Hand-over after the visit: integrated servo motor

The customer supplies drives to builders of packaging and labelling machines. Their builders want one unit on the machine, with motor, position feedback, amplifier and motion controller in one body, and no control cabinet. They expect to take 400 a year.

**Work.** Indexing and reversing, two shifts, shaft horizontal. 3 N m continuous and 7.5 N m peak at up to 2,000 rpm. A belt pulley pulls sideways with 250 N, 18.75 mm from the mounting face; allow 100 N along the shaft either way. Position must resolve to 0.1 degree.

**Supply.** 48 V DC, 720 W continuous, plus 24 V for logic. An emergency stop cuts the 48 V; the shaft may coast, but the position must not be lost. After switch-on it must start the right way without a search move.

**Control.** Stored moves, serial orders, five 24 V inputs and two outputs.

**Fit.** NEMA 42: 106.7 mm square, pilot 55.52 by 1.5 mm, four 7.1 mm holes on an 88.9 mm square, with the screws driven from behind. Shaft 15.875 by 35 mm, 3/16 inch key. At most 410 mm behind the mounting face. A guard stands there, so cables leave at one side, where connectors may stand out 20 mm. The builders' cables end in plugs for MS3102 receptacles 24-28 (signals) and 22-22 (power). At most 11 kg, since one person fits it.

**Place.** Halls up to 40 °C, no fan, dust and splashes to IP54.

**Service.** Faulty electronics must be changed without opening the motor.

**Money.** Works cost 900 euros. We are a machining and motor-winding shop. A new tool must pay back within two years' output, and one winder and one fitter do all the handwork.

The designer's answer:

**What the numbers ask for**

3 N m at 2,000 rpm (209 rad/s) is 628 W at the shaft. From 720 W that leaves 92 W for all losses, shed through the body's own skin. At peak torque and full speed the shaft takes 1,570 W, so the 48 V side must carry well over 30 A for seconds.

The side load acts 35.75 mm ahead of the front bearing's middle. With 177.5 mm between bearings, the front one carries 250 × 213.25 / 177.5 = 300 N and the rear one 50 N.

**Where the controller goes**

I can put the electronics on top of the motor or behind it. Two boards on a heat-carrying bar, spaced for their plugs, stand 40 mm high. On top that breaks the 20 mm limit, and it sets the transistors on the warmest wall. Behind, in the same outline, there is length to spare. The body becomes flange 12, motor housing 190, rear shield 6, controller housing 160 and cover 3: 371 mm.

The shield has its own four M4 screws into the motor housing. Four M5 × 120 tie screws hold the controller housing from the rear. Taking off the controller therefore leaves the motor closed.

The mounting screws are driven from behind, so four corner channels of 9.45 mm radius about the bolt axes run from the flange to the rear end. Between them lie four faces 70 mm wide.

**Motor**

I drive the shaft directly. A rotor 52 mm across and 100 mm long needs a shear of 3 / (2 × 0.000212 m³) = 7 kPa at its surface, which is modest without a fan, so a reducer would only add cost and backlash. Half the stack would need twice the current and give more than twice the copper loss.

Twelve slots and eight poles let each coil sit on one tooth, with end turns only 9 mm high. A distributed winding would have long crossing end turns and more handwork, and I have one winder. Each tooth gets 28 turns of 1.0 mm wire, with four coils in parallel a phase. At 0.22 N m per ampere that means 13.6 A at rating and 34 A at peak. Back-EMF at 2,000 rpm is 0.22 × 209.4 / 3 = 15.4 V a phase, or 38 V peak between lines. With 36 turns it would reach 48 V and leave nothing to drive current. I estimate the copper loss at 30 W.

The stack has 200 laminations, so 80,000 a year. A laser would follow about 0.9 m of edge on each, over 70 km a year. This is the one part that may earn a progressive die, once its price is set against two years' 160,000 laminations.

Sixteen arc magnets sit on two C45 cores under a glass band, with 0.6 mm of air gap. Cogging repeats every 15 degrees, so the two rows are offset by 7.5. A printed nylon comb between the cores spaces the magnets while the glue cures. The cores are pressed on without keys: even the loosest fit holds over 100 N m, against 3.75 N m each at peak.

**Shaft and bearings**

The shaft is 42CrMo4, so the seal's track can be hardened. The keyway leaves 13.2 mm of height. Taken as a 13.2 mm round, 7.5 N m gives 17 MPa in torsion and the pulley under 10 MPa in bending, about 30 MPa combined. Tripled for the keyway's notch that is 90 MPa, against a fatigue limit over 300 MPa for the tempered steel.

The front bearing is a sealed 6204, the rear a sealed 6202. A 60 N wave spring could hold both axially, but it yields about 46 N/mm, so a 100 N push would move the rotor 0.87 mm. The encoder disc has only 0.8 mm each side. So a retainer plate and a circlip fix the front bearing, and the rear one floats on the spring. Floating also takes up the aluminium housing's extra growth, about 0.1 mm at 50 K.

**Body**

Die-cast housings would need two large tools that 800 sets cannot repay. Extrusion dies are cheap and give the cooling grooves free, so both housings are 6063 extrusions. The grooves lengthen the motor's outline from about 410 to 630 mm. The motor housing is bored right through in one chucking, so stator, flange and shield share one axis. At nominal sizes, spigot play and glue gap can put the rotor 0.085 mm off centre, out of 0.6.

Flange and shield are turned and milled from 6061 flat bar, and the cover is laser-cut 5052. All are painted. O-rings seal both ends of the motor, foam gaskets both ends of the controller, and a lip seal the shaft.

**Receptacles under the deck**

With its flange outside, the signal receptacle would stand over 24 mm proud on its gasket. I put both flanges under the 3.5 mm deck, with screws from outside, and the taller one stands out 16.3 mm. The deck then keeps only its outermost grooves, because 6 mm grooves over the bay would cut through it.

**Feedback and boards**

A 1,000-line optical disc gives 4,000 counts, or 0.09 degree; 500 lines would give 0.18. Three Hall latches facing an eight-pole ring magnet tell the bridge where to start. Ahead of the shield, a faulty latch would mean opening the motor. So the magnet sits behind it on the encoder's hub, and the latches' board is glued into the encoder's cover, 2 mm from the magnet. Encoder and processor live on the 24 V feed, so the count survives an emergency stop.

The power board has the bridge, the control board the processor, ports and inputs. The bridge's heat, for which I allow 30 W, goes through a soft pad into a milled 6061 bar screwed to the housing floor.

Phase and thermistor leads pass the shield through one grommet, with a cable tie to take the pull. The Hall and encoder cables start behind the shield; the Hall cable is glued into its hole in the encoder's cover, which takes the pull. The 48 V, 0 V and earth leads are 12 AWG. The signal receptacle has twenty contacts wired and four spare.

**Putting it together**

The stator is wound and bonded into its housing. The rotor goes through the flange's bearing, and flange and rotor enter the stator together. Shield, encoder disc, module and cover follow. The motor then stands on its flange while the board stack sits on two pins in the shield, so the fitter plugs four motor connectors in the open. The controller housing slides over, tie screws and three floor screws go in, and the last two plugs are pushed home at the rear. Changing the electronics reverses these last steps. It needs access from below and about 165 mm behind, to slide the housing off, and the motor must stand on its flange again, so the whole unit comes off first. Whenever the encoder's cover has been off or the control board is new, the angle between Hall signals and winding is measured and stored again before the motor runs.

**Check against the brief**

- One unit on the machine: met for motor, feedback, amplifier and controller, which share one body; missed for the shunt, which is a second box.
- NEMA 42 face, shaft and key; both receptacles; screws driven from behind: met, at the brief's sizes; 18.9 mm channels pass the 10 mm heads of M6 screws.
- Length: met, 371 of 410 mm. Connector height: met, 16.3 of 20 mm, at the side.
- Mass: estimated at 9 kg against 11; to be weighed.
- 3 N m at 2,000 rpm on 720 W, in still air at 40 °C: to be tested. Shaft power, copper and bridge add up to 688 W, leaving 32 W for iron and friction; these, and the temperatures of skin and transistors, must be calculated first.
- 7.5 N m peak: current (34 A, 50 A plug) and shaft suffice on paper; to be tested at full speed. Whether the supply gives 36 A for seconds is still to be asked of the buyer.
- 250 N sideways: met, about 30 MPa in the shaft, 90 with the notch, and 300 N on the front bearing. 100 N axially: met; the spring adds 60 N, and a 6204 bears 3.3 kN.
- Two shifts: these loads, 490 N combined against a rating of 12.7 kN, give the 6204 over 140,000 hours at 2,000 rpm. Grease and seal life are to be worked out.
- Resolution: met, 0.09 of 0.1 degree.
- Position kept in a stop, start without a search, stored moves, serial ports, inputs and outputs: plugs and leads are drawn; the boards' components and programs aren't in the model yet; to be tested.
- Electronics changed with the motor closed: met for the power board, the control board, the encoder module and the Hall board, which comes off with the encoder's cover.
- IP54: to be tested. The rear gasket's land narrows to 1.5 mm beside the tie screws' counterbores, and the wall between these and the side grooves to 1.35 mm. Both stay open: if it leaks, the outer side grooves must be shallower, so that the screws can move outward.
- 900 euros, and tools paid back within 800 sets: not costed; due before any die is ordered. Extruded housings, single-tooth coils, printed small parts and at most one costly die serve it.
- 400 a year with one winder and one fitter: not shown; their hours for 4,800 coils and 400 assemblies have to be added up.

There is no brake, so the shaft coasts, as the brief allows. Braking energy returns to the 48 V line, so a bought shunt, set to 52 V, comes in the box, to be wired in on the motor's side of contactor and fuse. It has to take 7.5 × 209 = 1,570 W at peak, and its 1.5 ohms take 1,800 W. Indexing at 3 N m returns up to 3 × 209 / 2 = 314 W while it brakes, half the time, so 157 W on average. The body has its own 92 W to shed, so the shunt is a second box on the machine, rated for 200 W at 40 °C and closed to IP54. Its price counts in the 900 euros, and it isn't in the parts list yet. Without it the bridge shuts off at 56 V. This miss stays open until the buyer says whether he accepts the box or has a supply that takes the energy back.

design.py (build123d, millimetres) builds the pieces and their assembly, and ends with product, the parts list, where each made piece names the folder of its shop programs. Its other words: bodies: what moves as one, the first standing still; joins: how the copies of a body hold; joints: a tree, each at 0 in the pose drawn; cables: drawn only; order: each copy with the way it comes from, and how far; show: about six seconds of the product at work; in_place: wound, tied or threaded where it sits; yearly: how many are made in a year; spec: the ratings, loads, sizes and flows of such a product; drives: what moves each axis; tools: tool points with their payload. Part 1 of 2:

FILE: design.py
"""Integrated servo motor in a NEMA 42 frame: brushless motor, encoder, amplifier and controller in one ribbed body.

Pieces on the motor's axis are built along their own z, which points to the shaft's tip; their y is up.
Stations (X_...) are measured along the shaft from the mounting face.
"""
import math

from build123d import *


# ---- Outside
FRAME = 106.7  # NEMA 42 square
AXIS_Z = FRAME / 2
FACE_W = 70  # each ribbed face, between the corner channels
FLANGE_T, FLANGE_R = 12, 6
HOUSING_L, SHIELD_T, CASE_L, COVER_T = 190, 6, 160, 3
GROOVE_W, GROOVE_AT, RIB_R = 4, (13, 21, 29), 0.5
HOUSING_GROOVES, CASE_GROOVES, DECK_GROOVES = (3, 6, 6), (6, 6, 6), (0, 0, 6)  # depths, from the middle of a face outward
LABEL_L, LABEL_W, LABEL_T, LABEL_R, X_LABEL = 82, 21, 0.25, 1.5, -85
BOLT_SQUARE, BOLT_HOLE = 88.9, 7.1  # NEMA 42 bolt pattern
PILOT_D, PILOT_H = 55.52, 1.5  # NEMA 42 pilot
CHANNEL_R = (BOLT_SQUARE - FACE_W) / 2  # the channels are concentric with the bolts

# ---- Joints between the sections
LEAD_IN = 0.5  # chamfer of bores and spigots
TAP_DRILL = {2.5: 2.05, 3: 2.5, 4: 3.3, 5: 4.2}
PITCH = {2.5: 0.45, 3: 0.5, 4: 0.7, 5: 0.8}
CLEAR = {3: 3.4, 4: 4.5, 5: 5.5}
CSK_D = 9.2  # sinks an ISO 10642 M4 head 0.1 under the face
CSK_SINK = 0.1
CORNER_A, CORNER_B = 28.5, 41.5  # two screws flank each corner channel
END_SCREWS = [(sx * CORNER_A, sy * CORNER_B) for sx, sy in ((1, 1), (-1, 1), (-1, -1), (1, -1))]
TIE_SCREWS = [(sx * CORNER_B, sy * CORNER_A) for sx, sy in ((1, 1), (-1, 1), (-1, -1), (1, -1))]
PLATE_B = 43  # the M4 screws of shield and cover stand further out, clear of the gaskets
PLATE_SCREWS = [(x, math.copysign(PLATE_B, y)) for x, y in END_SCREWS]
HEAD_BORE, HEAD_DEPTH, TIE_DEPTH = 9, 5.5, 55  # counterbores for M5 cap screws
BUTTON_BORE, BUTTON_DEPTH = 8, 2.5  # counterbore for an M4 button screw
END_THREAD, PLATE_THREAD = 12, 11  # depth of the M5 and M4 threads in the housings' ends
SEAT_D, REGISTER_D, EXTRUDED_D = 90, 87, 85.5  # stator seat and flange register H7, and the bore as extruded
SPIGOT_PLAY, SPIGOT_L = 0.07, 8
DOWEL_AT, DOWEL_D, DOWEL_OUT = (0, -49.8), 3, 5  # one dowel clocks each joint
DOWEL_DRILL, DOWEL_SLIP, DOWEL_DEPTH = 2.8, 3.2, 7  # drilled for reaming; in the housings
COVER_DOWEL_L, COVER_DOWEL_OUT = 8, 2.5  # the cover and its gasket go on one way up only
REAM_ALLOWANCE = DOWEL_D - DOWEL_DRILL
ORING_CORD, ORING_AT = 2, 2.5  # the groove begins ORING_AT from the shoulder
ORING_ROOM, ORING_GROOVE_W = 1.6, 2.7  # 20 % squeeze
GASKET_T, REBATE_DEPTH = 1.5, 1  # closed-cell EPDM, squeezed by a third when the metal faces meet
REBATE_W, REBATE_R, GASKET_PLAY = 2, 46.7, 0.2  # round the controller's room, inside every screw hole
X_HOUSING = -FLANGE_T
X_SHIELD = X_HOUSING - HOUSING_L
X_CASE = X_SHIELD - SHIELD_T
X_COVER = X_CASE - CASE_L

# ---- Bearings and their seats
FRONT_BEARING, FRONT_RACE = (20, 47, 14), 28.6  # 6204, sealed and greased for life: bore, outside, width; inner ring
REAR_BEARING, REAR_RACE = (15, 35, 11), 21.4  # 6202
X_FRONT_BEARING = -10  # its front face
X_SHOULDER = X_FRONT_BEARING - FRONT_BEARING[2]
X_BOSS = X_SHOULDER + 0.15  # the outer ring stands proud, so that the retainer clamps it at any width of bearing
SEAL_OD, SEAL_W, X_SEAL_FLOOR = 35, 7, -6  # DIN 3760 seal 20 x 35 x 7
WEB_BORE, ABUT_D, ABUT_L = 32, 41, 1.5  # the circlip passes the web; the shoulder touches the outer ring only
BOSS_D, RETAINER_T, RETAINER_PCD, RETAINER_THREAD = 70, 3, 59, 9
CIRCLIP_T, CIRCLIP_GROOVE_D, CIRCLIP_GROOVE_W = 1.2, 19, 1.3  # DIN 471 20 x 1.2
WAVE_OD, WAVE_ID, WAVE_T, WAVE_H = 34.6, 29, 0.4, 1.7  # 3 high when free; 60 N as fitted

# ---- Rear shield
HUB_D, HUB_L, TAIL_HOLE = 42, 13, 13  # bearing hub, ahead of the plate
BACK_REGISTER_D, BACK_REGISTER_L, BACK_LEAD_IN = 88, 3.5, 0.3  # in the controller housing
BACK_SPIGOT_D, BACK_SPIGOT_L = BACK_REGISTER_D - 0.1, 3
POCKET_R, POCKET_W, POCKET_ARCS = 31.5, 18, ((160, 225),)  # the pocket leaves a web for the grommet, and metal round the stack pins
PHASE_ANGLE = 160  # where the leads pass
PHASE_GROMMET = dict(hole=12, bore=8, od=16, lip=2, panel=BACK_SPIGOT_L)
TIE_W, TIE_T, TIE_HEAD = 2.5, 1, (5, 4.7, 3.6)  # a cable tie ahead of the grommet takes the pull on the leads
STACK_PINS = [(-10, -38.5), (10, -38.5)]  # they carry the board stack while it is plugged up and the housing goes over it
STACK_PIN_D, STACK_PIN_L, STACK_PIN_IN = 4, 24, 9
X_REAR_BEARING = X_SHIELD + HUB_L
X_BACK = X_SHIELD - SHIELD_T - BACK_SPIGOT_L

# ---- Stator: 12 slots; 28 turns of 1.0 wire a tooth, four coils in parallel a phase, in star; 0.22 N m/A rms
SLOTS, STATOR_OD, STATOR_BORE = 12, SEAT_D - 0.1, 54  # 0.05 of adhesive all round, cured hot so that the warm housing does not pull it apart
LAMINATION_T, LAMINATIONS, X_STACK = 0.5, 200, -58
TOOTH_W, SLOT_TOP, SLOT_FLOOR, SLOT_MOUTH = 7.5, 28.5, 39, 3
LINER_T, LINER_R, LINER_TOP = 0.25, 1, 29.2
WEDGE_T, WEDGE_W = 0.5, 7.2
INSULATOR_T, INSULATOR_OD, INSULATOR_BORE = 1, 86, 58.5
COIL_FROM, COIL_TO, COIL_GAP, END_TURN = 28, 37.2, 0.5, 9  # along the tooth; between neighbours; beyond the insulator
STAR_R, STAR_W, STAR_T = 33.5, 6, 4  # laced connections on the rear end turns
THERMISTOR, THERMISTOR_COIL = (2, 3, 6), 6  # on the coil beside the phase leads
STACK_L = LAMINATIONS * LAMINATION_T
WOUND_L = STACK_L + 2 * INSULATOR_T
HALF_SLOT = math.radians(180 / SLOTS)
X_STACK_MID = X_STACK - STACK_L / 2
X_STAR = X_STACK_MID - WOUND_L / 2 - END_TURN

# ---- Rotor: 8 poles in two offset rows
SHAFT_D, SHAFT_OUT, SHAFT_CHAMFER = 15.875, 35, 0.8  # NEMA 42 shaft end
KEY_W, KEY_L, KEY_DEPTH, X_KEY, KEY_ANGLE = 4.76, 17, 2.7, 18.75, 200  # ANSI B17.1 3/16 inch key
SEAL_NOSE_D, SEAL_NOSE_L = 17.7, 3  # leads the lip on
COLLAR_D, CORE_BORE, NECK_D, TAIL_D, X_TAIL = 28, 24, 20, 8, -223
BEARING_FIT, PRESS_FIT, SLIP_FIT = 0.01, 0.045, 0.02  # k5 seats; ground seats in reamed hubs; the encoder hub
RELIEF_W, RELIEF_DEPTH = 2, 0.3  # grinding reliefs at the shoulders
CENTRE_DEPTH = 2.5  # 60 degree centres for grinding
TAIL_FLAT, TAIL_FLAT_L = 0.5, 7  # for the set screw
STOP_D = 12  # the shoulder that the encoder hub stops on
CORE_D, CORE_L = 44, STACK_L / 2  # the cores have no keys: their press fits hold over 100 N m, and the rotor stays in balance
COMB_OD, COMB_T, COMB_PLAY, FINGER_W, FINGER_L = 50, 2, 0.2, 1.7, 20  # the comb's fingers space the magnets and offset the rows
POLES, SKEW = 8, 7.5
MAGNET_CROWN, MAGNET_EDGE, MAGNET_SPAN, MAGNET_L, GLUE = 4, 1.3, 40, 49.5, 0.05
ROTOR_D, BAND_T = CORE_D + 2 * MAGNET_CROWN, 0.4  # the air gap is 0.6
RING_T, RING_HOLES, RING_HOLE, RING_PCD = 5, 8, 4, 38  # holes take the balancing putty
SENSOR_MAGNET_OD, SENSOR_SEAT_D, SENSOR_MAGNET_T = 24, 11, 2.5  # on the encoder hub's rear end; it passes between the module's screws
ROTOR_L = 2 * (RING_T + CORE_L) + COMB_T
ROWS_OF_MAGNETS = [(X_STACK_MID + side * (CORE_L + COMB_T) / 2, -side * SKEW / 2) for side in (1, -1)]  # middle, turn
X_COLLAR = X_STACK_MID + ROTOR_L / 2
X_ROTOR_END = X_COLLAR - ROTOR_L

# ---- Hall board and encoder
BOARD_T, BOARD_HOLE, BOARD_R = 1.6, 3.2, 2
HALL_BOARD, HALL_R, HALL_ANGLES = (26.8, 23), 9, (60, 90, 120)  # 120 electrical degrees apart
HALL_EXIT, HALL_EXIT_D = (10, 17), 3.4  # the board's cable is glued into this hole in the encoder's cover
STUD_L, STUD_THREAD, STANDOFF_AF = 6, 7, 5.5  # M3 standoffs
HEAD_W, HEAD_NOSE, HEAD_T, HEAD_FROM, HEAD_KNEE, HEAD_TO = 26.7, 11.5, 10.2, 8.1, 11.7, 23.3  # optical module
HEAD_SLOT, HEAD_SLOT_AT, HEAD_SLOT_TO = 1.8, 4.8, 13.4
HEAD_SCREWS, HEAD_HOLE, HEAD_THREAD = [(-10.48, 14.6), (10.48, 14.6)], 2.7, 4.6
HEAD_DOWELS, HEAD_RECESS = [(-8.64, 19.35), (8.64, 19.35)], (2.05, 0.8)  # the module's aligning recesses: diameter, depth
HEAD_DOWEL_D, HEAD_DOWEL_L, HEAD_DOWEL_OUT = 2, 6, 0.5  # low enough for the module to slide over them with the disc in its slot
CAP_WALL, CAP_DEPTH, CAP_PLAY = 1.6, 17.5, 0.35  # the encoder's cover, which the module locates; the Hall board on its floor stands 2 behind the magnet
CAP_SCREWS, CAP_EAR_W, CAP_EAR_T, CAP_THREAD = [(-19.5, 0), (19.5, 0)], 8, 2.5, 6.5
PIN, PIN_PITCH, PIN_L = 0.64, 2.54, 6  # square pins of module and headers
HEAD_PINS_AT, HEAD_PLUG = 3, (13.5, 12, 4.8)
DISC_D, DISC_T = 25.4, 0.2  # 1000 lines
DISC_HUB_D, DISC_HUB_L, DISC_SEAT_D, DISC_SEAT_L, SET_SCREW_AT, HUB_EDGE = 15, 6.5, 11, 3.5, 3.3, 0.3
X_HALL = X_BACK - CAP_DEPTH
X_DISC = X_BACK - HEAD_SLOT_AT - DISC_T / 2
X_HUB_STOP = X_DISC + DISC_SEAT_L

# ---- Controller housing and its receptacles
ROOM_R, ROOM_W, ROOM_H, ROOM_CORNER, ROOM_FILLET = 43, 71, 74, 4, 1.5
BAY_W, DECK_T, FLOOR_Z = 46, 3.5, -44.5  # flat ceiling for the receptacles, flat floor for the heat sink
SIGNAL = dict(x=-336.5, thread=38.1, lip=35.5, bore=29.5, high=20.6, square=34.9, flange=44.4, back=33)  # MS3102 shell 24, 1 1/2-18 UNEF
POWER = dict(x=-289.5, thread=34.9, lip=32.5, bore=29, high=19.05, square=31.75, flange=41.3, back=29)  # MS3102 shell 22, 1 3/8-18 UNEF
LIP_L, SHELL_CLEAR = 3, 0.4
SHELL_PITCH, SHELL_THREAD_DEPTH, SHELL_THREAD_FROM = 25.4 / 18, 0.7, 5.5  # the coupling thread's turns as rings
SHELL_FLANGE_T, SHELL_FLANGE_R, SHELL_BACK_L = 3.2, 4, 10
SHELL_GASKET_T, SHELL_GASKET_GAP = 1, 0.8  # free and clamped
SOCKET_ROWS, SOCKET_PITCH, SOCKET_D, SOCKET_DEPTH = (3, 4, 5, 5, 4, 3), (4.9, 4.3), 2.2, 8  # arrangement 24-28, size 16 contacts
POWER_PIN_D, POWER_PIN_SQUARE, POWER_PIN_DOWN, POWER_WELL = 3.6, 10, 2.2, 16  # arrangement 22-22, size 8 contacts
SIGNAL_CUP, POWER_CUP = (2.6, 5), (5.5, 7)  # solder cups: diameter, length
EARTH_AT = (-253.5, -5)  # flush earth screw in the deck; it draws the lug's teeth into bare metal
CLINCH_D, CLINCH_T, CLINCH_SHANK = 7.9, 2, (5.4, 0.9)  # M4 self-clinching nut in the lug
LUG_T, LUG_OD, LUG_NECK, LUG_BARREL, LUG_L, LUG_ANGLE = 1, 12, 8.5, 5.6, 15, 90
CEILING_Z = FRAME / 2 - DECK_T
SHELL_Z = CEILING_Z - SHELL_GASKET_GAP

# ---- Board stack; x from the station X_BOARDS
X_BOARDS = -305
POWER_BOARD, CONTROL_BOARD = (-60, 84, 68), (-44, 43, 76)  # from, to, width
POST_Y, POST_L = 18.5, 25
POSTS = [(-39, POST_Y), (-26, -POST_Y), (38, POST_Y), (38, -POST_Y)]  # standoffs between the boards
END_FIXINGS = [(-53, -POST_Y), (80, POST_Y), (80, -POST_Y)]  # screws at the power board's ends
SINK_FROM, SINK_BLOCK, SINK_GAP = -56.5, 76.5, 0.2  # its rear end; where it rises to full height; its play to the shield
SINK_W, SINK_T, SINK_RELIEF, SINK_LAND = 45, 12, 3.5, 7
SINK_CHAMFER = 2  # clears the fillets of the housing's floor, and leads the sink in
SINK_PIN_HOLE, SINK_PIN_DEPTH = 5, 16  # loose on the stack pins, so that the screws draw the sink flat on the floor as extruded
PAD_FROM, PAD_TO, PAD_T, PAD_GAP = -16, 28, 1.5, 1.2  # soft gap pad, free and clamped: it takes up 0.2 of warp in the board
SINK_SCREWS = (-44, -22, 35)
SINK_TO = X_BACK - X_BOARDS - SINK_GAP
POWER_BOARD_Z = FLOOR_Z + SINK_T
UPPER_BOARD_Z = POWER_BOARD_Z + BOARD_T + POST_L
# Board sockets: place, turn, ways in a row, rows, pitch, length, width, height, wall, height with the plug in
# Those of the motor stand at the front, and are plugged before the housing goes on; those of the receptacles stand in its rear opening
DC_SOCKET = dict(at=(-51.5, 12), turn=90, ways=3, rows=1, pitch=10, l=33.9, w=12.6, h=16, wall=1.2, top=30)  # Mini-Fit Sr
PHASE_SOCKET = dict(DC_SOCKET, at=(64, -14))  # 16 of finger room to the control board
TAIL_HOLE_D, TAIL_SPAN, LOCK_HOLE, LOCK_AT = 2.8, 4.4, 3, (1.85, 5.73)  # their solder tails and board locks
ENCODER_SOCKET = dict(at=(38, 0), turn=90, ways=5, rows=1, pitch=2.5, l=14.9, w=5.75, h=7, wall=0.7, top=9.8)  # XH
SENSOR_SOCKET = dict(ENCODER_SOCKET, at=(28, 31), turn=0, ways=6, l=17.4)
THERMISTOR_SOCKET = dict(ENCODER_SOCKET, at=(30, -31), turn=0, ways=2, l=7.4)
SIGNAL_SOCKET = dict(at=(-36, -18), turn=270, ways=10, rows=2, pitch=2, l=22, w=5, h=9.6, wall=0.5, top=12.5, back=1.55)  # PHD, lying, its back ahead of its pins
CONTROL_LINK = dict(at=(6, -30), ways=10)  # stacking header along x, two rows
LINK_BAR, LINK_SOCKET_H = 2.54, 8.5

# ---- Leads
POWER_WIRE, LOGIC_WIRE, SIGNAL_WIRE, THERMISTOR_WIRE, SENSOR_CABLE = 3, 2.4, 1.2, 0.9, 3  # over the insulation: 12, 16, 24 and 26 AWG; screened cores of 28 AWG
BEND_R, BUNDLE_R = 10, 2  # of the thick leads; the phase leads about their grommet's middle
PHASE_PLACES, THERMISTOR_PLACES, THERMISTOR_R = (150, 270, 30), (200, 220), 2.9  # round that middle: the thin leads lie in a gap of the thick ones

UP, DOWN = (Align.CENTER, Align.CENTER, Align.MIN), (Align.CENTER, Align.CENTER, Align.MAX)


def polar(r, angle):
    return r * math.cos(math.radians(angle)), r * math.sin(math.radians(angle))


def square(side):
    return [(sx * side / 2, sy * side / 2) for sx, sy in ((1, 1), (-1, 1), (-1, -1), (1, -1))]


RETAINER_SCREWS = [polar(RETAINER_PCD / 2, a) for a in (0, 90, 180, 270)]
MAGNETS = [(x, turn + k * 360 / POLES) for x, turn in ROWS_OF_MAGNETS for k in range(POLES)]
GROMMET_AT = polar(POCKET_R, PHASE_ANGLE)
SIGNAL_CONTACTS = [((k - (n - 1) / 2) * SOCKET_PITCH[0], (row - (len(SOCKET_ROWS) - 1) / 2) * SOCKET_PITCH[1]) for row, n in enumerate(SOCKET_ROWS) for k in range(n)]


def drill_depth(size, thread):
    """The full diameter of a tap drill goes two pitches past the thread."""
    return thread + 2 * PITCH[size]


def tapped(size, thread):
    """A blind tapped hole down from z = 0: thread, tap drill and its point."""
    r, deep = TAP_DRILL[size] / 2, drill_depth(size, thread)
    with BuildPart(mode=Mode.PRIVATE) as hole:
        revolve(section([(0, 0), (size / 2, 0), (size / 2, -thread), (r, -thread), (r, -deep), (0, -deep - r * math.tan(math.radians(20)))]), Axis.Z)
    return hole.part


def drilled(d, deep):
    """A blind hole down from z = 0, with the drill's point."""
    with BuildPart(mode=Mode.PRIVATE) as hole:
        revolve(section([(0, 0), (d / 2, 0), (d / 2, -deep), (0, -deep - d / 2 * math.tan(math.radians(20)))]), Axis.Z)
    return hole.part


def reamed(d, deep):
    """A blind hole for a dowel down from z = 0: reamed to deep, and drilled 1 further."""
    with BuildPart(mode=Mode.PRIVATE) as hole:
        add(drilled(d - REAM_ALLOWANCE, deep + 1))
        Cylinder(d / 2, deep, align=DOWN)
    return hole.part


def section(points):
    """Half of a turned piece, as (radius, z)."""
    with BuildSketch(Plane.XZ, mode=Mode.PRIVATE) as half:
        Polygon(*points, align=None)
    return half.sketch


def facing(z, way):
    """The plane of an end face."""
    return Plane((0, 0, z), x_dir=(1, 0, 0), z_dir=(0, 0, way))


# ---- Sections of the body
def body_outline(sides=(), top=()):
    """The square with its four corner channels, and grooves of the given depths."""
    with BuildSketch(mode=Mode.PRIVATE) as outline:
        Rectangle(FRAME, FACE_W)
        Rectangle(FACE_W, FRAME)
        fillet(outline.vertices().sort_by_distance((0, 0, 0))[:4], CHANNEL_R)
        for turn, depths in ((0, top), (90, sides), (180, sides), (270, sides)):
            for at, depth in zip(GROOVE_AT, depths):
                if depth:
                    with Locations(Rot(Z=turn)), Locations((-at, FRAME / 2), (at, FRAME / 2)):
                        Rectangle(GROOVE_W, 2 * depth, mode=Mode.SUBTRACT)
        fillet([v for v in outline.vertices() if max(abs(v.X), abs(v.Y)) > BOLT_SQUARE / 2 + 0.1], RIB_R)
    return outline.sketch


def controller_room():
    with BuildSketch(mode=Mode.PRIVATE) as room:
        Rectangle(ROOM_W, ROOM_H)
        with Locations((0, (CEILING_Z + FLOOR_Z) / 2)):
            Rectangle(BAY_W, CEILING_Z - FLOOR_Z)
        add(Circle(ROOM_R, mode=Mode.PRIVATE) & Rectangle(FRAME, ROOM_W, mode=Mode.PRIVATE))
        corners = [v for v in room.vertices() if abs(abs(v.X) - ROOM_W / 2) + abs(abs(v.Y) - ROOM_H / 2) < 0.01]
        fillet([v for v in room.vertices() if v not in corners], ROOM_FILLET)
        fillet([v for v in room.vertices() if abs(abs(v.X) - ROOM_W / 2) + abs(abs(v.Y) - ROOM_H / 2) < 0.01], ROOM_CORNER)
    return room.sketch


def rebate_outline(play=0.0):
    """The outer edge of the gaskets' seats in the controller housing."""
    w = REBATE_W - play
    with BuildSketch(mode=Mode.PRIVATE) as outline:
        RectangleRounded(ROOM_W + 2 * w, ROOM_H + 2 * w, ROOM_CORNER + w)
        with Locations((0, (CEILING_Z + FLOOR_Z) / 2)):
            RectangleRounded(BAY_W + 2 * w, CEILING_Z - FLOOR_Z + 2 * w, ROOM_FILLET + w)
        add(Circle(REBATE_R - play, mode=Mode.PRIVATE) & Rectangle(FRAME, ROOM_H, mode=Mode.PRIVATE))
    return outline.sketch


def spigot(bore, z, way):
    """A spigot for that bore, with its O-ring groove, from the shoulder at z: (radius, z)."""
    r, groove = (bore - SPIGOT_PLAY) / 2, bore / 2 - ORING_ROOM
    steps = [(r, 0), (r, ORING_AT), (groove, ORING_AT), (groove, ORING_AT + ORING_GROOVE_W), (r, ORING_AT + ORING_GROOVE_W), (r, SPIGOT_L - LEAD_IN), (r - LEAD_IN, SPIGOT_L)]
    return [(a, z + way * b) for a, b in steps]


def make_front_flange():
    seat, seal, relief = FRONT_BEARING[1] / 2, SEAL_OD / 2, X_FRONT_BEARING + ABUT_L
    with BuildPart() as flange:
        with BuildSketch():
            RectangleRounded(FRAME, FRAME, FLANGE_R)
        extrude(amount=-FLANGE_T)
        revolve(section([(0, 0), (PILOT_D / 2, 0), (PILOT_D / 2, PILOT_H - LEAD_IN), (PILOT_D / 2 - LEAD_IN, PILOT_H), (0, PILOT_H)]), Axis.Z)
        revolve(section([(0, -FLANGE_T), *spigot(REGISTER_D, -FLANGE_T, -1), (BOSS_D / 2, -FLANGE_T - SPIGOT_L), (BOSS_D / 2, X_BOSS + LEAD_IN), (BOSS_D / 2 - LEAD_IN, X_BOSS), (0, X_BOSS)]), Axis.Z)
        revolve(section([(0, PILOT_H), (seal + LEAD_IN, PILOT_H), (seal, PILOT_H - 2 * LEAD_IN), (seal, X_SEAL_FLOOR), (WEB_BORE / 2, X_SEAL_FLOOR), (WEB_BORE / 2, relief), (ABUT_D / 2, relief),
                         (ABUT_D / 2, X_FRONT_BEARING), (seat, X_FRONT_BEARING), (seat, X_BOSS + LEAD_IN), (seat + LEAD_IN, X_BOSS), (0, X_BOSS)]), Axis.Z, mode=Mode.SUBTRACT)
        with Locations(*square(BOLT_SQUARE)):
            Hole(BOLT_HOLE / 2)
        with Locations(*END_SCREWS):
            CounterBoreHole(CLEAR[5] / 2, HEAD_BORE / 2, HEAD_DEPTH)
        with Locations(facing(X_BOSS, -1)), Locations(*RETAINER_SCREWS):
            add(tapped(4, RETAINER_THREAD), mode=Mode.SUBTRACT)
        with Locations(Pos(*DOWEL_AT) * Location(facing(-FLANGE_T, -1))):
            add(reamed(DOWEL_D, DOWEL_DEPTH - 1), mode=Mode.SUBTRACT)
    return flange.part


def make_motor_housing():
    r, front, shoulder = SEAT_D / 2, REGISTER_D / 2, X_STACK - X_HOUSING
    with BuildPart() as housing:
        extrude(body_outline(HOUSING_GROOVES, HOUSING_GROOVES), amount=HOUSING_L, dir=(0, 0, -1))
        revolve(section([(0, 0), (front + LEAD_IN, 0), (front, -3 * LEAD_IN), (front, shoulder), (r, shoulder),
                         (r, 3 * LEAD_IN - HOUSING_L), (r + LEAD_IN, -HOUSING_L), (0, -HOUSING_L)]), Axis.Z, mode=Mode.SUBTRACT)
        with Locations(*END_SCREWS):
            add(tapped(5, END_THREAD), mode=Mode.SUBTRACT)
        with Locations(facing(-HOUSING_L, -1)):
            with Locations(*TIE_SCREWS):
                add(tapped(5, END_THREAD), mode=Mode.SUBTRACT)
            with Locations(*PLATE_SCREWS):
                add(tapped(4, PLATE_THREAD), mode=Mode.SUBTRACT)
        with Locations(DOWEL_AT), Locations(Plane.XY, facing(-HOUSING_L, -1)):
            add(drilled(DOWEL_SLIP, DOWEL_DEPTH), mode=Mode.SUBTRACT)
    return housing.part


def make_rear_shield():
    seat, floor, back = REAR_BEARING[1] / 2, HUB_L - REAR_BEARING[2] - WAVE_H, -SHIELD_T - BACK_SPIGOT_L
    with BuildPart() as shield:
        extrude(body_outline(), amount=SHIELD_T, dir=(0, 0, -1))
        revolve(section([(0, 0), *spigot(SEAT_D, 0, 1), (HUB_D / 2, SPIGOT_L), (HUB_D / 2, HUB_L - LEAD_IN), (HUB_D / 2 - LEAD_IN, HUB_L), (0, HUB_L)]), Axis.Z)
        revolve(section([(0, -SHIELD_T), (BACK_SPIGOT_D / 2, -SHIELD_T), (BACK_SPIGOT_D / 2, back + LEAD_IN), (BACK_SPIGOT_D / 2 - LEAD_IN, back), (0, back)]), Axis.Z)
        revolve(section([(0, HUB_L), (seat + LEAD_IN, HUB_L), (seat, HUB_L - LEAD_IN), (seat, floor), (TAIL_HOLE / 2, floor), (TAIL_HOLE / 2, back), (0, back)]), Axis.Z, mode=Mode.SUBTRACT)
        with BuildSketch(Plane.XY.offset(SPIGOT_L)):
            for start, end in POCKET_ARCS:
                with BuildLine(mode=Mode.PRIVATE) as middle:
                    CenterArc((0, 0), POCKET_R, start, end - start)
                SlotArc(middle.edge(), POCKET_W)
        extrude(amount=SPIGOT_L + SHIELD_T, dir=(0, 0, -1), mode=Mode.SUBTRACT)
        with Locations(GROMMET_AT):
            Hole(PHASE_GROMMET["hole"] / 2)
        with Locations(DOWEL_AT):
            Hole(DOWEL_D / 2)
        with Locations(*TIE_SCREWS):
            Hole(CLEAR[5] / 2)
        with Locations(facing(-SHIELD_T, -1)), Locations(*PLATE_SCREWS):
            CounterBoreHole(CLEAR[4] / 2, BUTTON_BORE / 2, BUTTON_DEPTH)
        for places, hole in ((HEAD_SCREWS, tapped(2.5, HEAD_THREAD)), (CAP_SCREWS, tapped(3, CAP_THREAD)),
                             (HEAD_DOWELS, reamed(HEAD_DOWEL_D, HEAD_DOWEL_L)), (STACK_PINS, reamed(STACK_PIN_D, STACK_PIN_IN + 1))):
            with Locations(*places), Locations(facing(back, -1)):
                add(hole, mode=Mode.SUBTRACT)
    return shield.part


def case_wall(x, y=0, side=1):
    """A place on the controller housing's deck (side 1) or underside (-1), at station x."""
    return Plane((y, side * FRAME / 2, x - X_CASE), x_dir=(0, 0, 1), z_dir=(0, side, 0))


def make_controller_housing():
    r = BACK_REGISTER_D / 2
    with BuildPart() as case:
        with BuildSketch():
            add(body_outline(CASE_GROOVES, DECK_GROOVES))
            add(controller_room(), mode=Mode.SUBTRACT)
            with Locations(*TIE_SCREWS):
                Circle(CLEAR[5] / 2, mode=Mode.SUBTRACT)
        extrude(amount=CASE_L, dir=(0, 0, -1))
        for z in (0, REBATE_DEPTH - CASE_L):
            extrude(Pos(Z=z) * rebate_outline(), amount=REBATE_DEPTH, dir=(0, 0, -1), mode=Mode.SUBTRACT)
        revolve(section([(0, -REBATE_DEPTH), (r + BACK_LEAD_IN, -REBATE_DEPTH), (r, -REBATE_DEPTH - BACK_LEAD_IN), (r, -BACK_REGISTER_L), (0, -BACK_REGISTER_L)]), Axis.Z, mode=Mode.SUBTRACT)
        with Locations(DOWEL_AT):
            add(drilled(DOWEL_SLIP, DOWEL_DEPTH), mode=Mode.SUBTRACT)
        with Locations(DOWEL_AT), Locations(facing(-CASE_L, -1)):
            add(reamed(DOWEL_D, DOWEL_DEPTH - 1), mode=Mode.SUBTRACT)
        with Locations(facing(-CASE_L, -1)):
            with Locations(*TIE_SCREWS):
                Cylinder(HEAD_BORE / 2, TIE_DEPTH, align=DOWN, mode=Mode.SUBTRACT)
            with Locations(*PLATE_SCREWS):
                add(tapped(4, PLATE_THREAD), mode=Mode.SUBTRACT)
        for shell in (SIGNAL, POWER):
            with Locations(case_wall(shell["x"])):
                Hole((shell["thread"] + SHELL_CLEAR) / 2, DECK_T + 1)
                with Locations(*square(shell["square"])):
                    Hole(CLEAR[3] / 2, DECK_T + 1)
        with Locations(case_wall(*EARTH_AT)):
            CounterSinkHole(CLEAR[4] / 2, CSK_D / 2, DECK_T + 1, 90)
        with Locations(*[case_wall(X_BOARDS + x, side=-1) for x in SINK_SCREWS]):
            CounterSinkHole(CLEAR[4] / 2, CSK_D / 2, FRAME / 2 + FLOOR_Z + 1, 90)
    return case.part


def make_rear_cover():
    with BuildPart() as cover:
        extrude(body_outline(), amount=COVER_T, dir=(0, 0, -1))
        with Locations(facing(-COVER_T, -1)), Locations(*PLATE_SCREWS):
            CounterSinkHole(CLEAR[4] / 2, CSK_D / 2, counter_sink_angle=90)
        with Locations(DOWEL_AT):
            Hole(DOWEL_SLIP / 2)
    return cover.part


def make_housing_gasket():
    with BuildPart() as gasket:
        with BuildSketch():
            add(rebate_outline(GASKET_PLAY))
            Circle(BACK_REGISTER_D / 2, mode=Mode.SUBTRACT)
        extrude(amount=GASKET_T, dir=(0, 0, 1))
    return gasket.part


def make_label():
    with BuildPart() as label:
        with BuildSketch():
            RectangleRounded(LABEL_L, LABEL_W, LABEL_R)
        extrude(amount=LABEL_T)
    return label.part


def make_bearing_retainer():
    with BuildPart() as retainer:
        with BuildSketch():
            Circle(BOSS_D / 2)
            Circle(ABUT_D / 2, mode=Mode.SUBTRACT)
            with Locations(*RETAINER_SCREWS):
                Circle(CLEAR[4] / 2, mode=Mode.SUBTRACT)
        extrude(amount=RETAINER_T)
    return retainer.part


# ---- Stator
def slot_half_width(x, inset=0.0):
    """Half the width of a slot between parallel teeth, x from the axis."""
    return x * math.tan(HALF_SLOT) - (TOOTH_W / 2 + inset) / math.cos(HALF_SLOT)


def slot_shape(top, inset=0.0):
    """A slot along x, from top to its floor, less a lining of the given thickness."""
    floor = SLOT_FLOOR - inset
    with BuildSketch(mode=Mode.PRIVATE) as slot:
        Polygon((top, -slot_half_width(top, inset)), (floor, -slot_half_width(floor, inset)), (floor, slot_half_width(floor, inset)), (top, slot_half_width(top, inset)), align=None)
        fillet(slot.vertices().group_by(Axis.X)[-1], LINER_R + LINER_T - inset)
    return slot.sketch


def make_lamination():
    with BuildPart() as lamination:
        with BuildSketch():
            Circle(STATOR_OD / 2)
            Circle(STATOR_BORE / 2, mode=Mode.SUBTRACT)
            with PolarLocations(0, SLOTS, 180 / SLOTS):
                add(slot_shape(SLOT_TOP), mode=Mode.SUBTRACT)
            with PolarLocations(STATOR_BORE / 2, SLOTS, 180 / SLOTS):
                Rectangle(2 * SLOT_MOUTH, SLOT_MOUTH, mode=Mode.SUBTRACT)
        extrude(amount=LAMINATION_T)
    return lamination.part


def make_end_insulator():
    with BuildPart() as insulator:
        with BuildSketch():
            Circle(INSULATOR_OD / 2)
            Circle(INSULATOR_BORE / 2, mode=Mode.SUBTRACT)
            with PolarLocations(0, SLOTS, 180 / SLOTS):
                add(slot_shape(STATOR_BORE / 2), mode=Mode.SUBTRACT)
        extrude(amount=INSULATOR_T)
    return insulator.part


def make_slot_liner():
    with BuildPart() as liner:
        with BuildSketch():
            add(slot_shape(LINER_TOP))
            add(slot_shape(SLOT_TOP, LINER_T), mode=Mode.SUBTRACT)
        extrude(amount=WOUND_L / 2, both=True)
    return liner.part


def make_slot_wedge():
    with BuildPart() as wedge:
        Box(WEDGE_W, WOUND_L, WEDGE_T, align=UP)
    return wedge.part


def make_coil():
    """One coil as wound round the tooth on +x."""
    with BuildPart() as coil:
        for x in (COIL_FROM, COIL_TO):
            half = x * math.tan(HALF_SLOT) - COIL_GAP / 2
            with BuildSketch(Plane.YZ.offset(x)):
                RectangleRounded(2 * half, WOUND_L + 2 * END_TURN, half - 2)
        loft()
        Box(STATOR_OD, TOOTH_W + 2 * LINER_T, WOUND_L, mode=Mode.SUBTRACT)
        with BuildSketch():
            RegularPolygon(SLOT_TOP + WEDGE_T, SLOTS, major_radius=False)  # the wedges hold the wire back from the bore
        extrude(amount=WOUND_L, both=True, mode=Mode.SUBTRACT)
    return coil.part


def make_star_ring():
    with BuildPart() as ring:
        with BuildSketch(Plane.XZ), Locations((STAR_R, -STAR_T / 2)):
            RectangleRounded(STAR_W, STAR_T, STAR_T / 3)
        revolve(axis=Axis.Z)
    return ring.part


def make_thermistor():
    with BuildPart() as bead:
        Box(*THERMISTOR, align=(Align.MIN, Align.CENTER, Align.MIN))
        fillet(bead.edges().filter_by(Axis.Z).group_by(Axis.X)[-1], 1)
    return bead.part


# ---- Rotor
def shaft_steps():
    """The ground lengths of the shaft: diameter, shoulder, free end."""
    x_stop = X_REAR_BEARING - REAR_BEARING[2] - LEAD_IN
    return [(SHAFT_D, PILOT_H, SHAFT_OUT), (FRONT_BEARING[0] + BEARING_FIT, X_SHOULDER, PILOT_H), (CORE_BORE + PRESS_FIT, X_COLLAR, X_ROTOR_END),
            (NECK_D, X_ROTOR_END, X_REAR_BEARING), (REAR_BEARING[0] + BEARING_FIT, X_REAR_BEARING, x_stop), (STOP_D, x_stop, X_HUB_STOP), (TAIL_D - SLIP_FIT, X_HUB_STOP, X_TAIL)]


def shaft_grooves():
    """Circlip groove and grinding reliefs: diameter, rear wall, width."""
    out, front, *rear = shaft_steps()
    return [(CIRCLIP_GROOVE_D, X_FRONT_BEARING, CIRCLIP_GROOVE_W), *[(round(d - 2 * RELIEF_DEPTH, 1), z, RELIEF_W) for d, z, _ in (out, front)],
            *[(round(d - 2 * RELIEF_DEPTH, 1), z - RELIEF_W, RELIEF_W) for d, z, _ in rear]]


def make_shaft():
    out, front, *rear = shaft_steps()
    centre = CENTRE_DEPTH * math.tan(math.radians(30))
    half = [(0, SHAFT_OUT - CENTRE_DEPTH), (centre, SHAFT_OUT), (SHAFT_D / 2 - SHAFT_CHAMFER, SHAFT_OUT), (SHAFT_D / 2, SHAFT_OUT - SHAFT_CHAMFER), (SHAFT_D / 2, PILOT_H), (SEAL_NOSE_D / 2, PILOT_H),
            (front[0] / 2, PILOT_H - SEAL_NOSE_L), (front[0] / 2, X_SHOULDER), (COLLAR_D / 2, X_SHOULDER), (COLLAR_D / 2, X_COLLAR)]
    for d, shoulder, end in rear:
        half += [(d / 2, shoulder), (d / 2, end + LEAD_IN), (d / 2 - LEAD_IN, end)]
    with BuildPart() as shaft:
        revolve(section([*half, (centre, X_TAIL), (0, X_TAIL + CENTRE_DEPTH)]), Axis.Z)
        for d, z, width in shaft_grooves():
            revolve(section([(d / 2, z), (COLLAR_D, z), (COLLAR_D, z + width), (d / 2, z + width)]), Axis.Z, mode=Mode.SUBTRACT)
        with BuildSketch(Plane.YZ.offset(SHAFT_D / 2 - KEY_DEPTH)), Locations((0, X_KEY)):
            SlotOverall(KEY_L, KEY_W, rotation=90)
        with BuildSketch(Plane.YZ.offset(TAIL_D / 2 - TAIL_FLAT)), Locations((0, X_TAIL)):
            Rectangle(TAIL_D, 2 * TAIL_FLAT_L)
        extrude(amount=COLLAR_D, mode=Mode.SUBTRACT)
    return shaft.part


def bush(outer, bore, length):
    """A plain ring from z = 0 down, with both ends of its bore chamfered: (radius, z)."""
    r = bore / 2
    return [(r + LEAD_IN, 0), (outer / 2, 0), (outer / 2, -length), (r + LEAD_IN, -length), (r, LEAD_IN - length), (r, -LEAD_IN)]


def make_rotor_core():
    with BuildPart() as core:
        revolve(section(bush(CORE_D, CORE_BORE, CORE_L)), Axis.Z)
    return core.part


def make_magnet_comb():
    """A web between the cores, with a finger to each side in every gap of the magnets."""
    foot = CORE_D / 2 + COMB_PLAY
    with BuildPart() as comb:
        Cylinder(COMB_OD / 2, COMB_T)
        for way, (_, turn) in zip((1, -1), ROWS_OF_MAGNETS):
            with BuildSketch(Plane.XY.offset(way * COMB_T / 2)):
                with PolarLocations(foot, POLES, turn + 180 / POLES):
                    Rectangle(COMB_OD / 2 - foot, FINGER_W, align=(Align.MIN, Align.CENTER))
                Circle(COMB_OD / 2, mode=Mode.INTERSECT)
            extrude(amount=way * FINGER_L)
        Hole(CORE_BORE / 2 + COMB_PLAY)
    return comb.part


def make_balance_ring():
    with BuildPart() as ring:
        revolve(section(bush(ROTOR_D, CORE_BORE, RING_T)), Axis.Z)
        with PolarLocations(RING_PCD / 2, RING_HOLES):
            Hole(RING_HOLE / 2)
    return ring.part


def make_encoder_hub():
    """z = 0 is the shoulder that carries the disc; the commutation magnet sits on the rear end."""
    r, edge, seat, end = TAIL_D / 2, HUB_EDGE, SENSOR_SEAT_D / 2, -DISC_HUB_L - SENSOR_MAGNET_T
    with BuildPart() as hub:
        revolve(section([(r + edge, DISC_SEAT_L), (DISC_SEAT_D / 2 - edge, DISC_SEAT_L), (DISC_SEAT_D / 2, DISC_SEAT_L - edge), (DISC_SEAT_D / 2, 0), (DISC_HUB_D / 2, 0),
                         (DISC_HUB_D / 2, -DISC_HUB_L), (seat, -DISC_HUB_L), (seat, end + edge), (seat - edge, end), (r, end), (r, DISC_SEAT_L - edge)]), Axis.Z)
        with Locations(Plane.YZ), Locations((0, -SET_SCREW_AT)):
            Cylinder(3 / 2, DISC_HUB_D, align=UP, mode=Mode.SUBTRACT)  # M3
    return hub.part


def make_encoder_cover():
    """z = 0 lies on the shield's back face; the motor's axis is the origin."""
    def outline(wall):
        r = HEAD_W / 2 + CAP_PLAY + wall
        with BuildSketch(mode=Mode.PRIVATE) as shape:
            Circle(r)
            Rectangle(2 * r, HEAD_TO + CAP_PLAY + wall, align=(Align.CENTER, Align.MIN))
            if wall > LEAD_IN:
                fillet(shape.vertices().group_by(Axis.Y)[-1], wall)
        return shape.sketch

    with BuildPart() as cap:
        extrude(outline(CAP_WALL), amount=CAP_DEPTH + CAP_WALL, dir=(0, 0, -1))
        fillet(cap.faces().sort_by(Axis.Z)[0].edges(), CAP_WALL / 2)
        with BuildSketch():
            SlotCenterToCenter(math.dist(*CAP_SCREWS), CAP_EAR_W)
            with Locations(*CAP_SCREWS):
                Circle(CLEAR[3] / 2, mode=Mode.SUBTRACT)
        extrude(amount=-CAP_EAR_T)
        extrude(outline(0), amount=CAP_DEPTH, dir=(0, 0, -1), mode=Mode.SUBTRACT)
        loft([outline(LEAD_IN), Pos(Z=-LEAD_IN) * outline(0)], mode=Mode.SUBTRACT)
        with Locations((0, HEAD_TO)):  # the plug fills this notch
            Box(HEAD_PLUG[0] + 2 * CAP_PLAY, 4 * CAP_WALL, HEAD_PINS_AT + HEAD_PLUG[2] / 2 + CAP_PLAY, align=DOWN, mode=Mode.SUBTRACT)
        with Locations((*HALL_EXIT, -CAP_DEPTH)):
            Cylinder(HALL_EXIT_D / 2, 2 * CAP_WALL, align=DOWN, mode=Mode.SUBTRACT)
    return cap.part


def make_magnet():
    r = CORE_D / 2
    with BuildPart() as magnet:
        with BuildSketch():
            with BuildLine():
                ThreePointArc(polar(r + GLUE, -MAGNET_SPAN / 2), (r + GLUE, 0), polar(r + GLUE, MAGNET_SPAN / 2))
                ThreePointArc(polar(r + MAGNET_EDGE, -MAGNET_SPAN / 2), (r + MAGNET_CROWN, 0), polar(r + MAGNET_EDGE, MAGNET_SPAN / 2))
                for side in (-1, 1):
                    Line(polar(r + GLUE, side * MAGNET_SPAN / 2), polar(r + MAGNET_EDGE, side * MAGNET_SPAN / 2))
            make_face()
        extrude(amount=MAGNET_L / 2, both=True)
    return magnet.part


def make_ring(outer, bore, length):
    """Band, sensor magnet, code disc and bearing rings."""
    with BuildPart() as ring:
        Cylinder(outer / 2, length, align=UP)
        Hole(bore / 2)
    return ring.part


# ---- Heat sink and boards
def sink_lands():
    """The lands that carry the power board, out to the bar's edges, and the block at its front: x0, y0, x1, y1."""
    inner = POST_Y - SINK_LAND / 2
    lands = [(x - SINK_LAND / 2, *((inner, x + SINK_LAND / 2, SINK_W / 2) if y > 0 else (-SINK_W / 2, x + SINK_LAND / 2, -inner))) for x, y in POSTS + END_FIXINGS if x < SINK_BLOCK]
    return [*lands, (SINK_BLOCK, -SINK_W / 2, SINK_TO, SINK_W / 2)]


def sink_outline():
    with BuildSketch(mode=Mode.PRIVATE) as outline:
        with Locations(((SINK_FROM + SINK_TO) / 2, 0)):
            Rectangle(SINK_TO - SINK_FROM, SINK_W)
        chamfer(outline.vertices().group_by(Axis.X)[0], SINK_CHAMFER)
    return outline.sketch


SINK_PIN_HOLES = [(SINK_TO, y, z - POWER_BOARD_Z) for y, z in STACK_PINS]


def make_heat_sink():
    """z = 0 is the underside of the power board."""
    with BuildPart() as sink:
        extrude(sink_outline(), amount=SINK_T, dir=(0, 0, -1))
        chamfer(sink.faces().sort_by(Axis.Z)[0].edges(), SINK_CHAMFER)
        for depth, floors in ((PAD_GAP, sink_lands()), (SINK_RELIEF, [*sink_lands(), (PAD_FROM, -SINK_W / 2, PAD_TO, SINK_W / 2)])):
            with BuildSketch():
                add(sink_outline())
                for x0, y0, x1, y1 in floors:
                    with Locations(((x0 + x1) / 2, (y0 + y1) / 2)):
                        Rectangle(x1 - x0, y1 - y0, mode=Mode.SUBTRACT)
            extrude(amount=depth, dir=(0, 0, -1), mode=Mode.SUBTRACT)
        with Locations(*POSTS, *END_FIXINGS):
            add(tapped(3, STUD_THREAD), mode=Mode.SUBTRACT)
        with Locations(*[(x, 0) for x in SINK_SCREWS]):
            Hole(4 / 2)  # M4
        with Locations(*SINK_PIN_HOLES), Locations(Plane.YZ):
            add(drilled(SINK_PIN_HOLE, SINK_PIN_DEPTH), mode=Mode.SUBTRACT)
            Cone(SINK_PIN_HOLE / 2, SINK_PIN_HOLE / 2 + LEAD_IN, LEAD_IN, align=DOWN, mode=Mode.SUBTRACT)
    return sink.part


def make_thermal_pad():
    with BuildPart() as pad:
        with BuildSketch():
            RectangleRounded(PAD_TO - PAD_FROM, SINK_W, BOARD_R)
        extrude(amount=PAD_T)
    return pad.part


def stack_board(size, holes, sockets=()):
    start, end, width = size
    with BuildPart() as board:
        with BuildSketch():
            with Locations(((start + end) / 2, 0)):
                RectangleRounded(end - start, width, BOARD_R)
            with Locations(*holes):
                Circle(BOARD_HOLE / 2, mode=Mode.SUBTRACT)
            for kind in sockets:
                with Locations(kind["at"]):
                    with GridLocations(TAIL_SPAN, kind["pitch"], 2, kind["ways"]):
                        Circle(TAIL_HOLE_D / 2, mode=Mode.SUBTRACT)
                    with Locations((-LOCK_AT[0], 0)), GridLocations(0, (kind["ways"] - 1) * kind["pitch"] + 2 * LOCK_AT[1], 1, 2):
                        Circle(LOCK_HOLE / 2, mode=Mode.SUBTRACT)
        extrude(amount=BOARD_T)
    return board.part


def make_power_board():
    return stack_board(POWER_BOARD, POSTS + END_FIXINGS, (DC_SOCKET, PHASE_SOCKET))


def make_control_board():
    return stack_board(CONTROL_BOARD, POSTS)


def make_hall_board():
    """z = 0 lies on the floor of the encoder's cover; the motor's axis is the origin."""
    with BuildPart() as board:
        with BuildSketch():
            with Locations((0, HEAD_TO)):
                RectangleRounded(*HALL_BOARD, BOARD_R, align=(Align.CENTER, Align.MAX))
        extrude(amount=BOARD_T, dir=(0, 0, 1))
    return board.part


# ---- Bought: receptacles; z = 0 is the flange's sealing face
def make_shell(shell):
    r, high, back = shell["thread"] / 2, shell["high"], -SHELL_FLANGE_T - SHELL_BACK_L
    with BuildPart() as body:
        with BuildSketch():
            RectangleRounded(shell["flange"], shell["flange"], SHELL_FLANGE_R)
        extrude(amount=-SHELL_FLANGE_T)
        revolve(section([(0, back), (shell["back"] / 2 + 1, back), (shell["back"] / 2 + 1, 0), (r, 0), (r, high - LIP_L), (shell["lip"] / 2 + 0.5, high - 0.5), (shell["lip"] / 2, high), (0, high)]), Axis.Z)
        Hole(shell["bore"] / 2)
        for turn in range(int((high - LIP_L - SHELL_THREAD_FROM) / SHELL_PITCH)):
            z, flank = SHELL_THREAD_FROM + (turn + 0.5) * SHELL_PITCH, SHELL_THREAD_DEPTH * math.tan(math.radians(30))
            revolve(section([(r - SHELL_THREAD_DEPTH, z), (r + SHELL_THREAD_DEPTH, z - 2 * flank), (r + SHELL_THREAD_DEPTH, z + 2 * flank)]), Axis.Z, mode=Mode.SUBTRACT)
        with Locations(*square(shell["square"])):
            Hole(3 / 2)  # M3
        if shell is POWER:
            with Locations((0, -shell["bore"] / 2, high - 2)):
                Box(2.5, 2.4, POWER_WELL - 2, align=DOWN)  # polarising key
    return body.part


def make_signal_insert():
    top = SIGNAL["high"] - 0.3
    with BuildPart() as insert:
        with Locations((0, 0, top)):
            Cylinder(SIGNAL["bore"] / 2, top + SHELL_FLANGE_T + SHELL_BACK_L, align=DOWN)
            with Locations(*SIGNAL_CONTACTS):
                Hole(SOCKET_D / 2, SOCKET_DEPTH)
    return insert.part


def make_signal_contacts():
    with BuildPart() as cups:
        with Locations(*[(x, y, -SHELL_FLANGE_T - SHELL_BACK_L) for x, y in SIGNAL_CONTACTS]):
            Cylinder(SIGNAL_CUP[0] / 2, SIGNAL_CUP[1], align=DOWN)
    return cups.part

def make_power_insert():
    top = POWER["high"] - POWER_WELL
    with BuildPart() as insert:
        with Locations((0, 0, top)):
            Cylinder(POWER["bore"] / 2, top + SHELL_FLANGE_T + SHELL_BACK_L, align=DOWN)
        with Locations(*square(POWER_PIN_SQUARE)):
            Hole(POWER_PIN_D / 2)
    return insert.part


def make_power_pin():
    tip, back = POWER["high"] - POWER_PIN_DOWN, -SHELL_FLANGE_T - SHELL_BACK_L
    with BuildPart() as pin:
        with Locations((0, 0, back)):
            Cylinder(POWER_PIN_D / 2, tip - back, align=UP)
            Cylinder(POWER_CUP[0] / 2, POWER_CUP[1], align=DOWN)
        fillet(pin.edges().sort_by(Axis.Z)[-1], POWER_PIN_D / 2 - 0.3)
    return pin.part


def make_shell_gasket(shell):
    with BuildPart() as gasket:
        with BuildSketch():
            RectangleRounded(shell["flange"], shell["flange"], SHELL_FLANGE_R)
            Circle(shell["thread"] / 2, mode=Mode.SUBTRACT)
            with Locations(*square(shell["square"])):
                Circle(CLEAR[3] / 2, mode=Mode.SUBTRACT)
        extrude(amount=SHELL_GASKET_T)
    return gasket.part


# ---- Bought: encoder, plugs and sockets
def make_encoder_head():
    """z = 0 lies on the shield's back face; the motor's axis is the origin."""
    with BuildPart() as head:
        with BuildSketch():
            Polygon((HEAD_NOSE / 2, HEAD_FROM), (HEAD_W / 2, HEAD_KNEE), (HEAD_W / 2, HEAD_TO), (-HEAD_W / 2, HEAD_TO), (-HEAD_W / 2, HEAD_KNEE), (-HEAD_NOSE / 2, HEAD_FROM), align=None)
            with Locations(*HEAD_SCREWS):
                Circle(HEAD_HOLE / 2, mode=Mode.SUBTRACT)
        extrude(amount=HEAD_T, dir=(0, 0, -1))
        with Locations((0, 0, -HEAD_SLOT_AT)):
            Cylinder(HEAD_SLOT_TO, HEAD_SLOT, mode=Mode.SUBTRACT)
        with Locations(*HEAD_DOWELS):
            Cylinder(HEAD_RECESS[0] / 2, HEAD_RECESS[1], align=DOWN, mode=Mode.SUBTRACT)
        with Locations((0, HEAD_TO, -HEAD_PINS_AT)), GridLocations(PIN_PITCH, 0, 5, 1):
            Box(PIN, PIN_L, PIN, align=(Align.CENTER, Align.MIN, Align.CENTER))
    return head.part


def make_head_plug():
    with BuildPart() as plug:
        Box(*HEAD_PLUG, align=(Align.CENTER, Align.MIN, Align.CENTER))
        with GridLocations(PIN_PITCH, 0, 5, 1):
            Box(PIN, PIN_L + 1, PIN, align=(Align.CENTER, Align.MIN, Align.CENTER), mode=Mode.SUBTRACT)
    return plug.part


def make_socket(kind):
    """A shrouded header with a keying slot; z = 0 is its back."""
    wall = kind["wall"]  # contacts, latch and solder tails are left undrawn
    with BuildPart() as socket:
        Box(kind["l"], kind["w"], kind["h"], align=UP)
        with Locations((0, 0, 2 * wall)):
            Box(kind["l"] - 2 * wall, kind["w"] - 2 * wall, kind["h"], align=UP, mode=Mode.SUBTRACT)
            with Locations((0, kind["w"] / 2)):
                Box(kind["w"] / 3, 4 * wall, kind["h"], align=UP, mode=Mode.SUBTRACT)
    return socket.part


def make_plug(kind):
    wall = kind["wall"]
    with BuildPart() as plug:
        with Locations((0, 0, 2 * wall)):
            Box(kind["l"] - 2 * wall, kind["w"] - 2 * wall, kind["top"] - 2 * wall, align=UP)
            with Locations((0, kind["w"] / 2 - wall)):
                Box(kind["w"] / 3 - 0.2, 2 * wall, kind["h"] - 2 * wall, align=UP)  # key
        with Locations((0, 0, kind["top"])), GridLocations(kind["pitch"], kind["pitch"], kind["ways"], kind["rows"]):
            Box(0.6 * kind["pitch"], 0.6 * kind["pitch"], 2 * wall, mode=Mode.SUBTRACT)  # wire entries
    return plug.part


def make_link_header(link):
    bar = (link["ways"] * PIN_PITCH, 2 * PIN_PITCH, LINK_BAR)
    with BuildPart() as header:
        with Locations((0, 0, 0), (0, 0, POST_L - LINK_SOCKET_H - LINK_BAR)):
            Box(*bar, align=UP)
        with GridLocations(PIN_PITCH, PIN_PITCH, link["ways"], 2):
            Box(PIN, PIN, POST_L - LINK_SOCKET_H + PIN_L, align=UP)
    return header.part


def make_link_socket(link):
    """It hangs under an upper board, which is z = 0."""
    with BuildPart() as socket:
        Box(link["ways"] * PIN_PITCH, 2 * PIN_PITCH, LINK_SOCKET_H, align=DOWN)
        with Locations((0, 0, -LINK_SOCKET_H)), GridLocations(PIN_PITCH, PIN_PITCH, link["ways"], 2):
            Box(PIN, PIN, PIN_L + 0.5, align=UP, mode=Mode.SUBTRACT)
    return socket.part


def make_earth_lug():
    # the teeth of its ring are left undrawn
    with BuildPart() as lug:
        with BuildSketch():
            Circle(LUG_OD / 2)
            Rectangle(LUG_NECK + 1, 0.8 * LUG_BARREL, align=(Align.MIN, Align.CENTER))
            Circle(CLINCH_SHANK[0] / 2, mode=Mode.SUBTRACT)
        extrude(amount=-LUG_T)
        with BuildSketch(Plane.YZ.offset(LUG_NECK)), Locations((0, -LUG_BARREL / 2)):
            Circle(LUG_BARREL / 2)
            Circle(LUG_BARREL / 2 - LUG_T, mode=Mode.SUBTRACT)
        extrude(amount=LUG_L - LUG_NECK)
    return lug.part


# ---- Bought: standard parts
def make_screw(head, d, length):
    """Cap, button, pan, countersunk and set screws; z = 0 bears on the work, or is the top of a countersunk or set screw."""
    r, tip = d / 2, 0.12 * d
    across, high = {"cap": {5: (8.5, 5)}, "button": {3: (5.7, 1.65), 4: (7.6, 2.2)}, "pan": {2.5: (5, 2.1), 3: (5.6, 2.4)}, "flat": {4: (8.96, 0)}, "set": {3: (3, 0)}}[head][d]
    with BuildPart() as screw:
        revolve(section([(0, 0), (r, 0), (r, tip - length), (r - tip, -length), (0, -length)]), Axis.Z)
        if head == "flat":
            Cone(r, across / 2, across / 2 - r, align=DOWN)
        elif high:
            Cylinder(across / 2, high, align=UP)
            fillet(screw.edges().sort_by(Axis.Z)[-1], high * {"cap": 0.1, "pan": 0.55, "button": 0.85}[head])
        with BuildSketch(Plane.XY.offset(high)):
            if head == "pan":
                Rectangle(d, d / 5)
                Rectangle(d / 5, d)
            else:
                RegularPolygon(d * {"cap": 0.4, "set": 0.25}.get(head, 0.31), 6, major_radius=False)
        extrude(amount=-0.4 * d, mode=Mode.SUBTRACT)
    return screw.part


def make_clinch_nut():
    with BuildPart() as nut:
        Cylinder(CLINCH_D / 2, CLINCH_T, align=UP)
        Cylinder(CLINCH_SHANK[0] / 2, CLINCH_SHANK[1], align=DOWN)
        Hole(4 / 2)  # M4
    return nut.part


def make_standoff(length):
    with BuildPart() as standoff:
        with BuildSketch():
            RegularPolygon(STANDOFF_AF / 2, 6, major_radius=False, rotation=30)
        extrude(amount=length)
        Cylinder(3 / 2, STUD_L, align=DOWN)
        with Locations((0, 0, length)):
            Cylinder(3 / 2, min(STUD_L, length - 1), align=DOWN, mode=Mode.SUBTRACT)
    return standoff.part


def make_dowel(length, d=DOWEL_D):
    with BuildPart() as dowel:
        Cylinder(d / 2, length, align=UP)
        chamfer(dowel.edges().filter_by(GeomType.CIRCLE), d / 10)
    return dowel.part


def make_key(length, width, height):
    with BuildPart() as key:
        with BuildSketch():
            SlotOverall(length, width)
        extrude(amount=height)
        chamfer(key.faces().sort_by(Axis.Z)[0].edges() + key.faces().sort_by(Axis.Z)[-1].edges(), 0.25)
    return key.part


def make_bearing_ring(size, race, outer):
    # balls, cage and seals are counted with the outer ring
    bore, outside, width = size
    with BuildPart() as ring:
        add(make_ring(outside, race + 0.1, width) if outer else make_ring(race, bore, width))
        chamfer(ring.edges().filter_by(GeomType.CIRCLE).group_by(SortBy.RADIUS)[-1 if outer else 0], 0.3)
    return ring.part


def make_shaft_seal():
    r, room = FRONT_BEARING[0] / 2, (SEAL_OD - FRONT_BEARING[0]) / 2
    case = [(0.93, 0), (1, 0.1), (1, 0.9), (0.93, 1), (0.76, 1), (0.72, 0.95), (0.72, 0.28)]
    lip = [(0.3, 0.28), (0.25, 0.42), (0.3, 0.56), (0.3, 0.76), (0.36, 0.8), (0.36, 0.88), (0.3, 0.95), (0.23, 0.95), (0, 0.72), (0.205, 0.28), (0.22, 0)]
    with BuildPart() as seal:
        revolve(section([*[(r + a * room, b * SEAL_W) for a, b in case], *[(r + a * SEAL_W, b * SEAL_W) for a, b in lip]]), Axis.Z)
    return seal.part


def make_circlip():
    r, back, lug, gap = CIRCLIP_GROOVE_D / 2, 2.6, 4, 3.6
    with BuildPart() as ring:
        with BuildSketch():
            with Locations((0, 0.2 * back)):
                Circle(r + 0.8 * back)
            with Locations((0, -0.6 * r)):
                Rectangle(gap + 2 * lug, r + lug, align=(Align.CENTER, Align.MAX))
            Circle(r + lug, mode=Mode.INTERSECT)
            Circle(r, mode=Mode.SUBTRACT)
            Rectangle(gap, r + 2 * lug, align=(Align.CENTER, Align.MAX), mode=Mode.SUBTRACT)
            with Locations(polar(r + lug / 2, 251), polar(r + lug / 2, 289)):
                Circle(1, mode=Mode.SUBTRACT)  # for the pliers
        extrude(amount=CIRCLIP_T)
    return ring.part


def make_wave_spring():
    wave = (WAVE_H - WAVE_T) / 2
    rims = [Edge.make_spline([(*polar(d / 2, a), wave + wave * math.cos(math.radians(3 * a))) for a in range(0, 360, 10)], periodic=True) for d in (WAVE_ID, WAVE_OD)]
    with BuildPart() as spring:
        extrude(Face.make_surface_from_curves(*rims), amount=WAVE_T, dir=(0, 0, 1))
    return spring.part


def make_o_ring(bore):
    with BuildPart() as ring:
        Torus((bore - ORING_CORD) / 2, ORING_CORD / 2)
    return ring.part


def make_grommet(kind):
    lip, panel = kind["lip"], kind["panel"]
    with BuildPart() as grommet:
        with Locations((0, 0, lip / 2), (0, 0, -panel - lip / 2)):
            Cylinder(kind["od"] / 2, lip)
        fillet(grommet.edges().filter_by(GeomType.CIRCLE), 0.4 * lip)
        Cylinder(kind["hole"] / 2, panel, align=DOWN)
        Hole(kind["bore"] / 2)
    return grommet.part
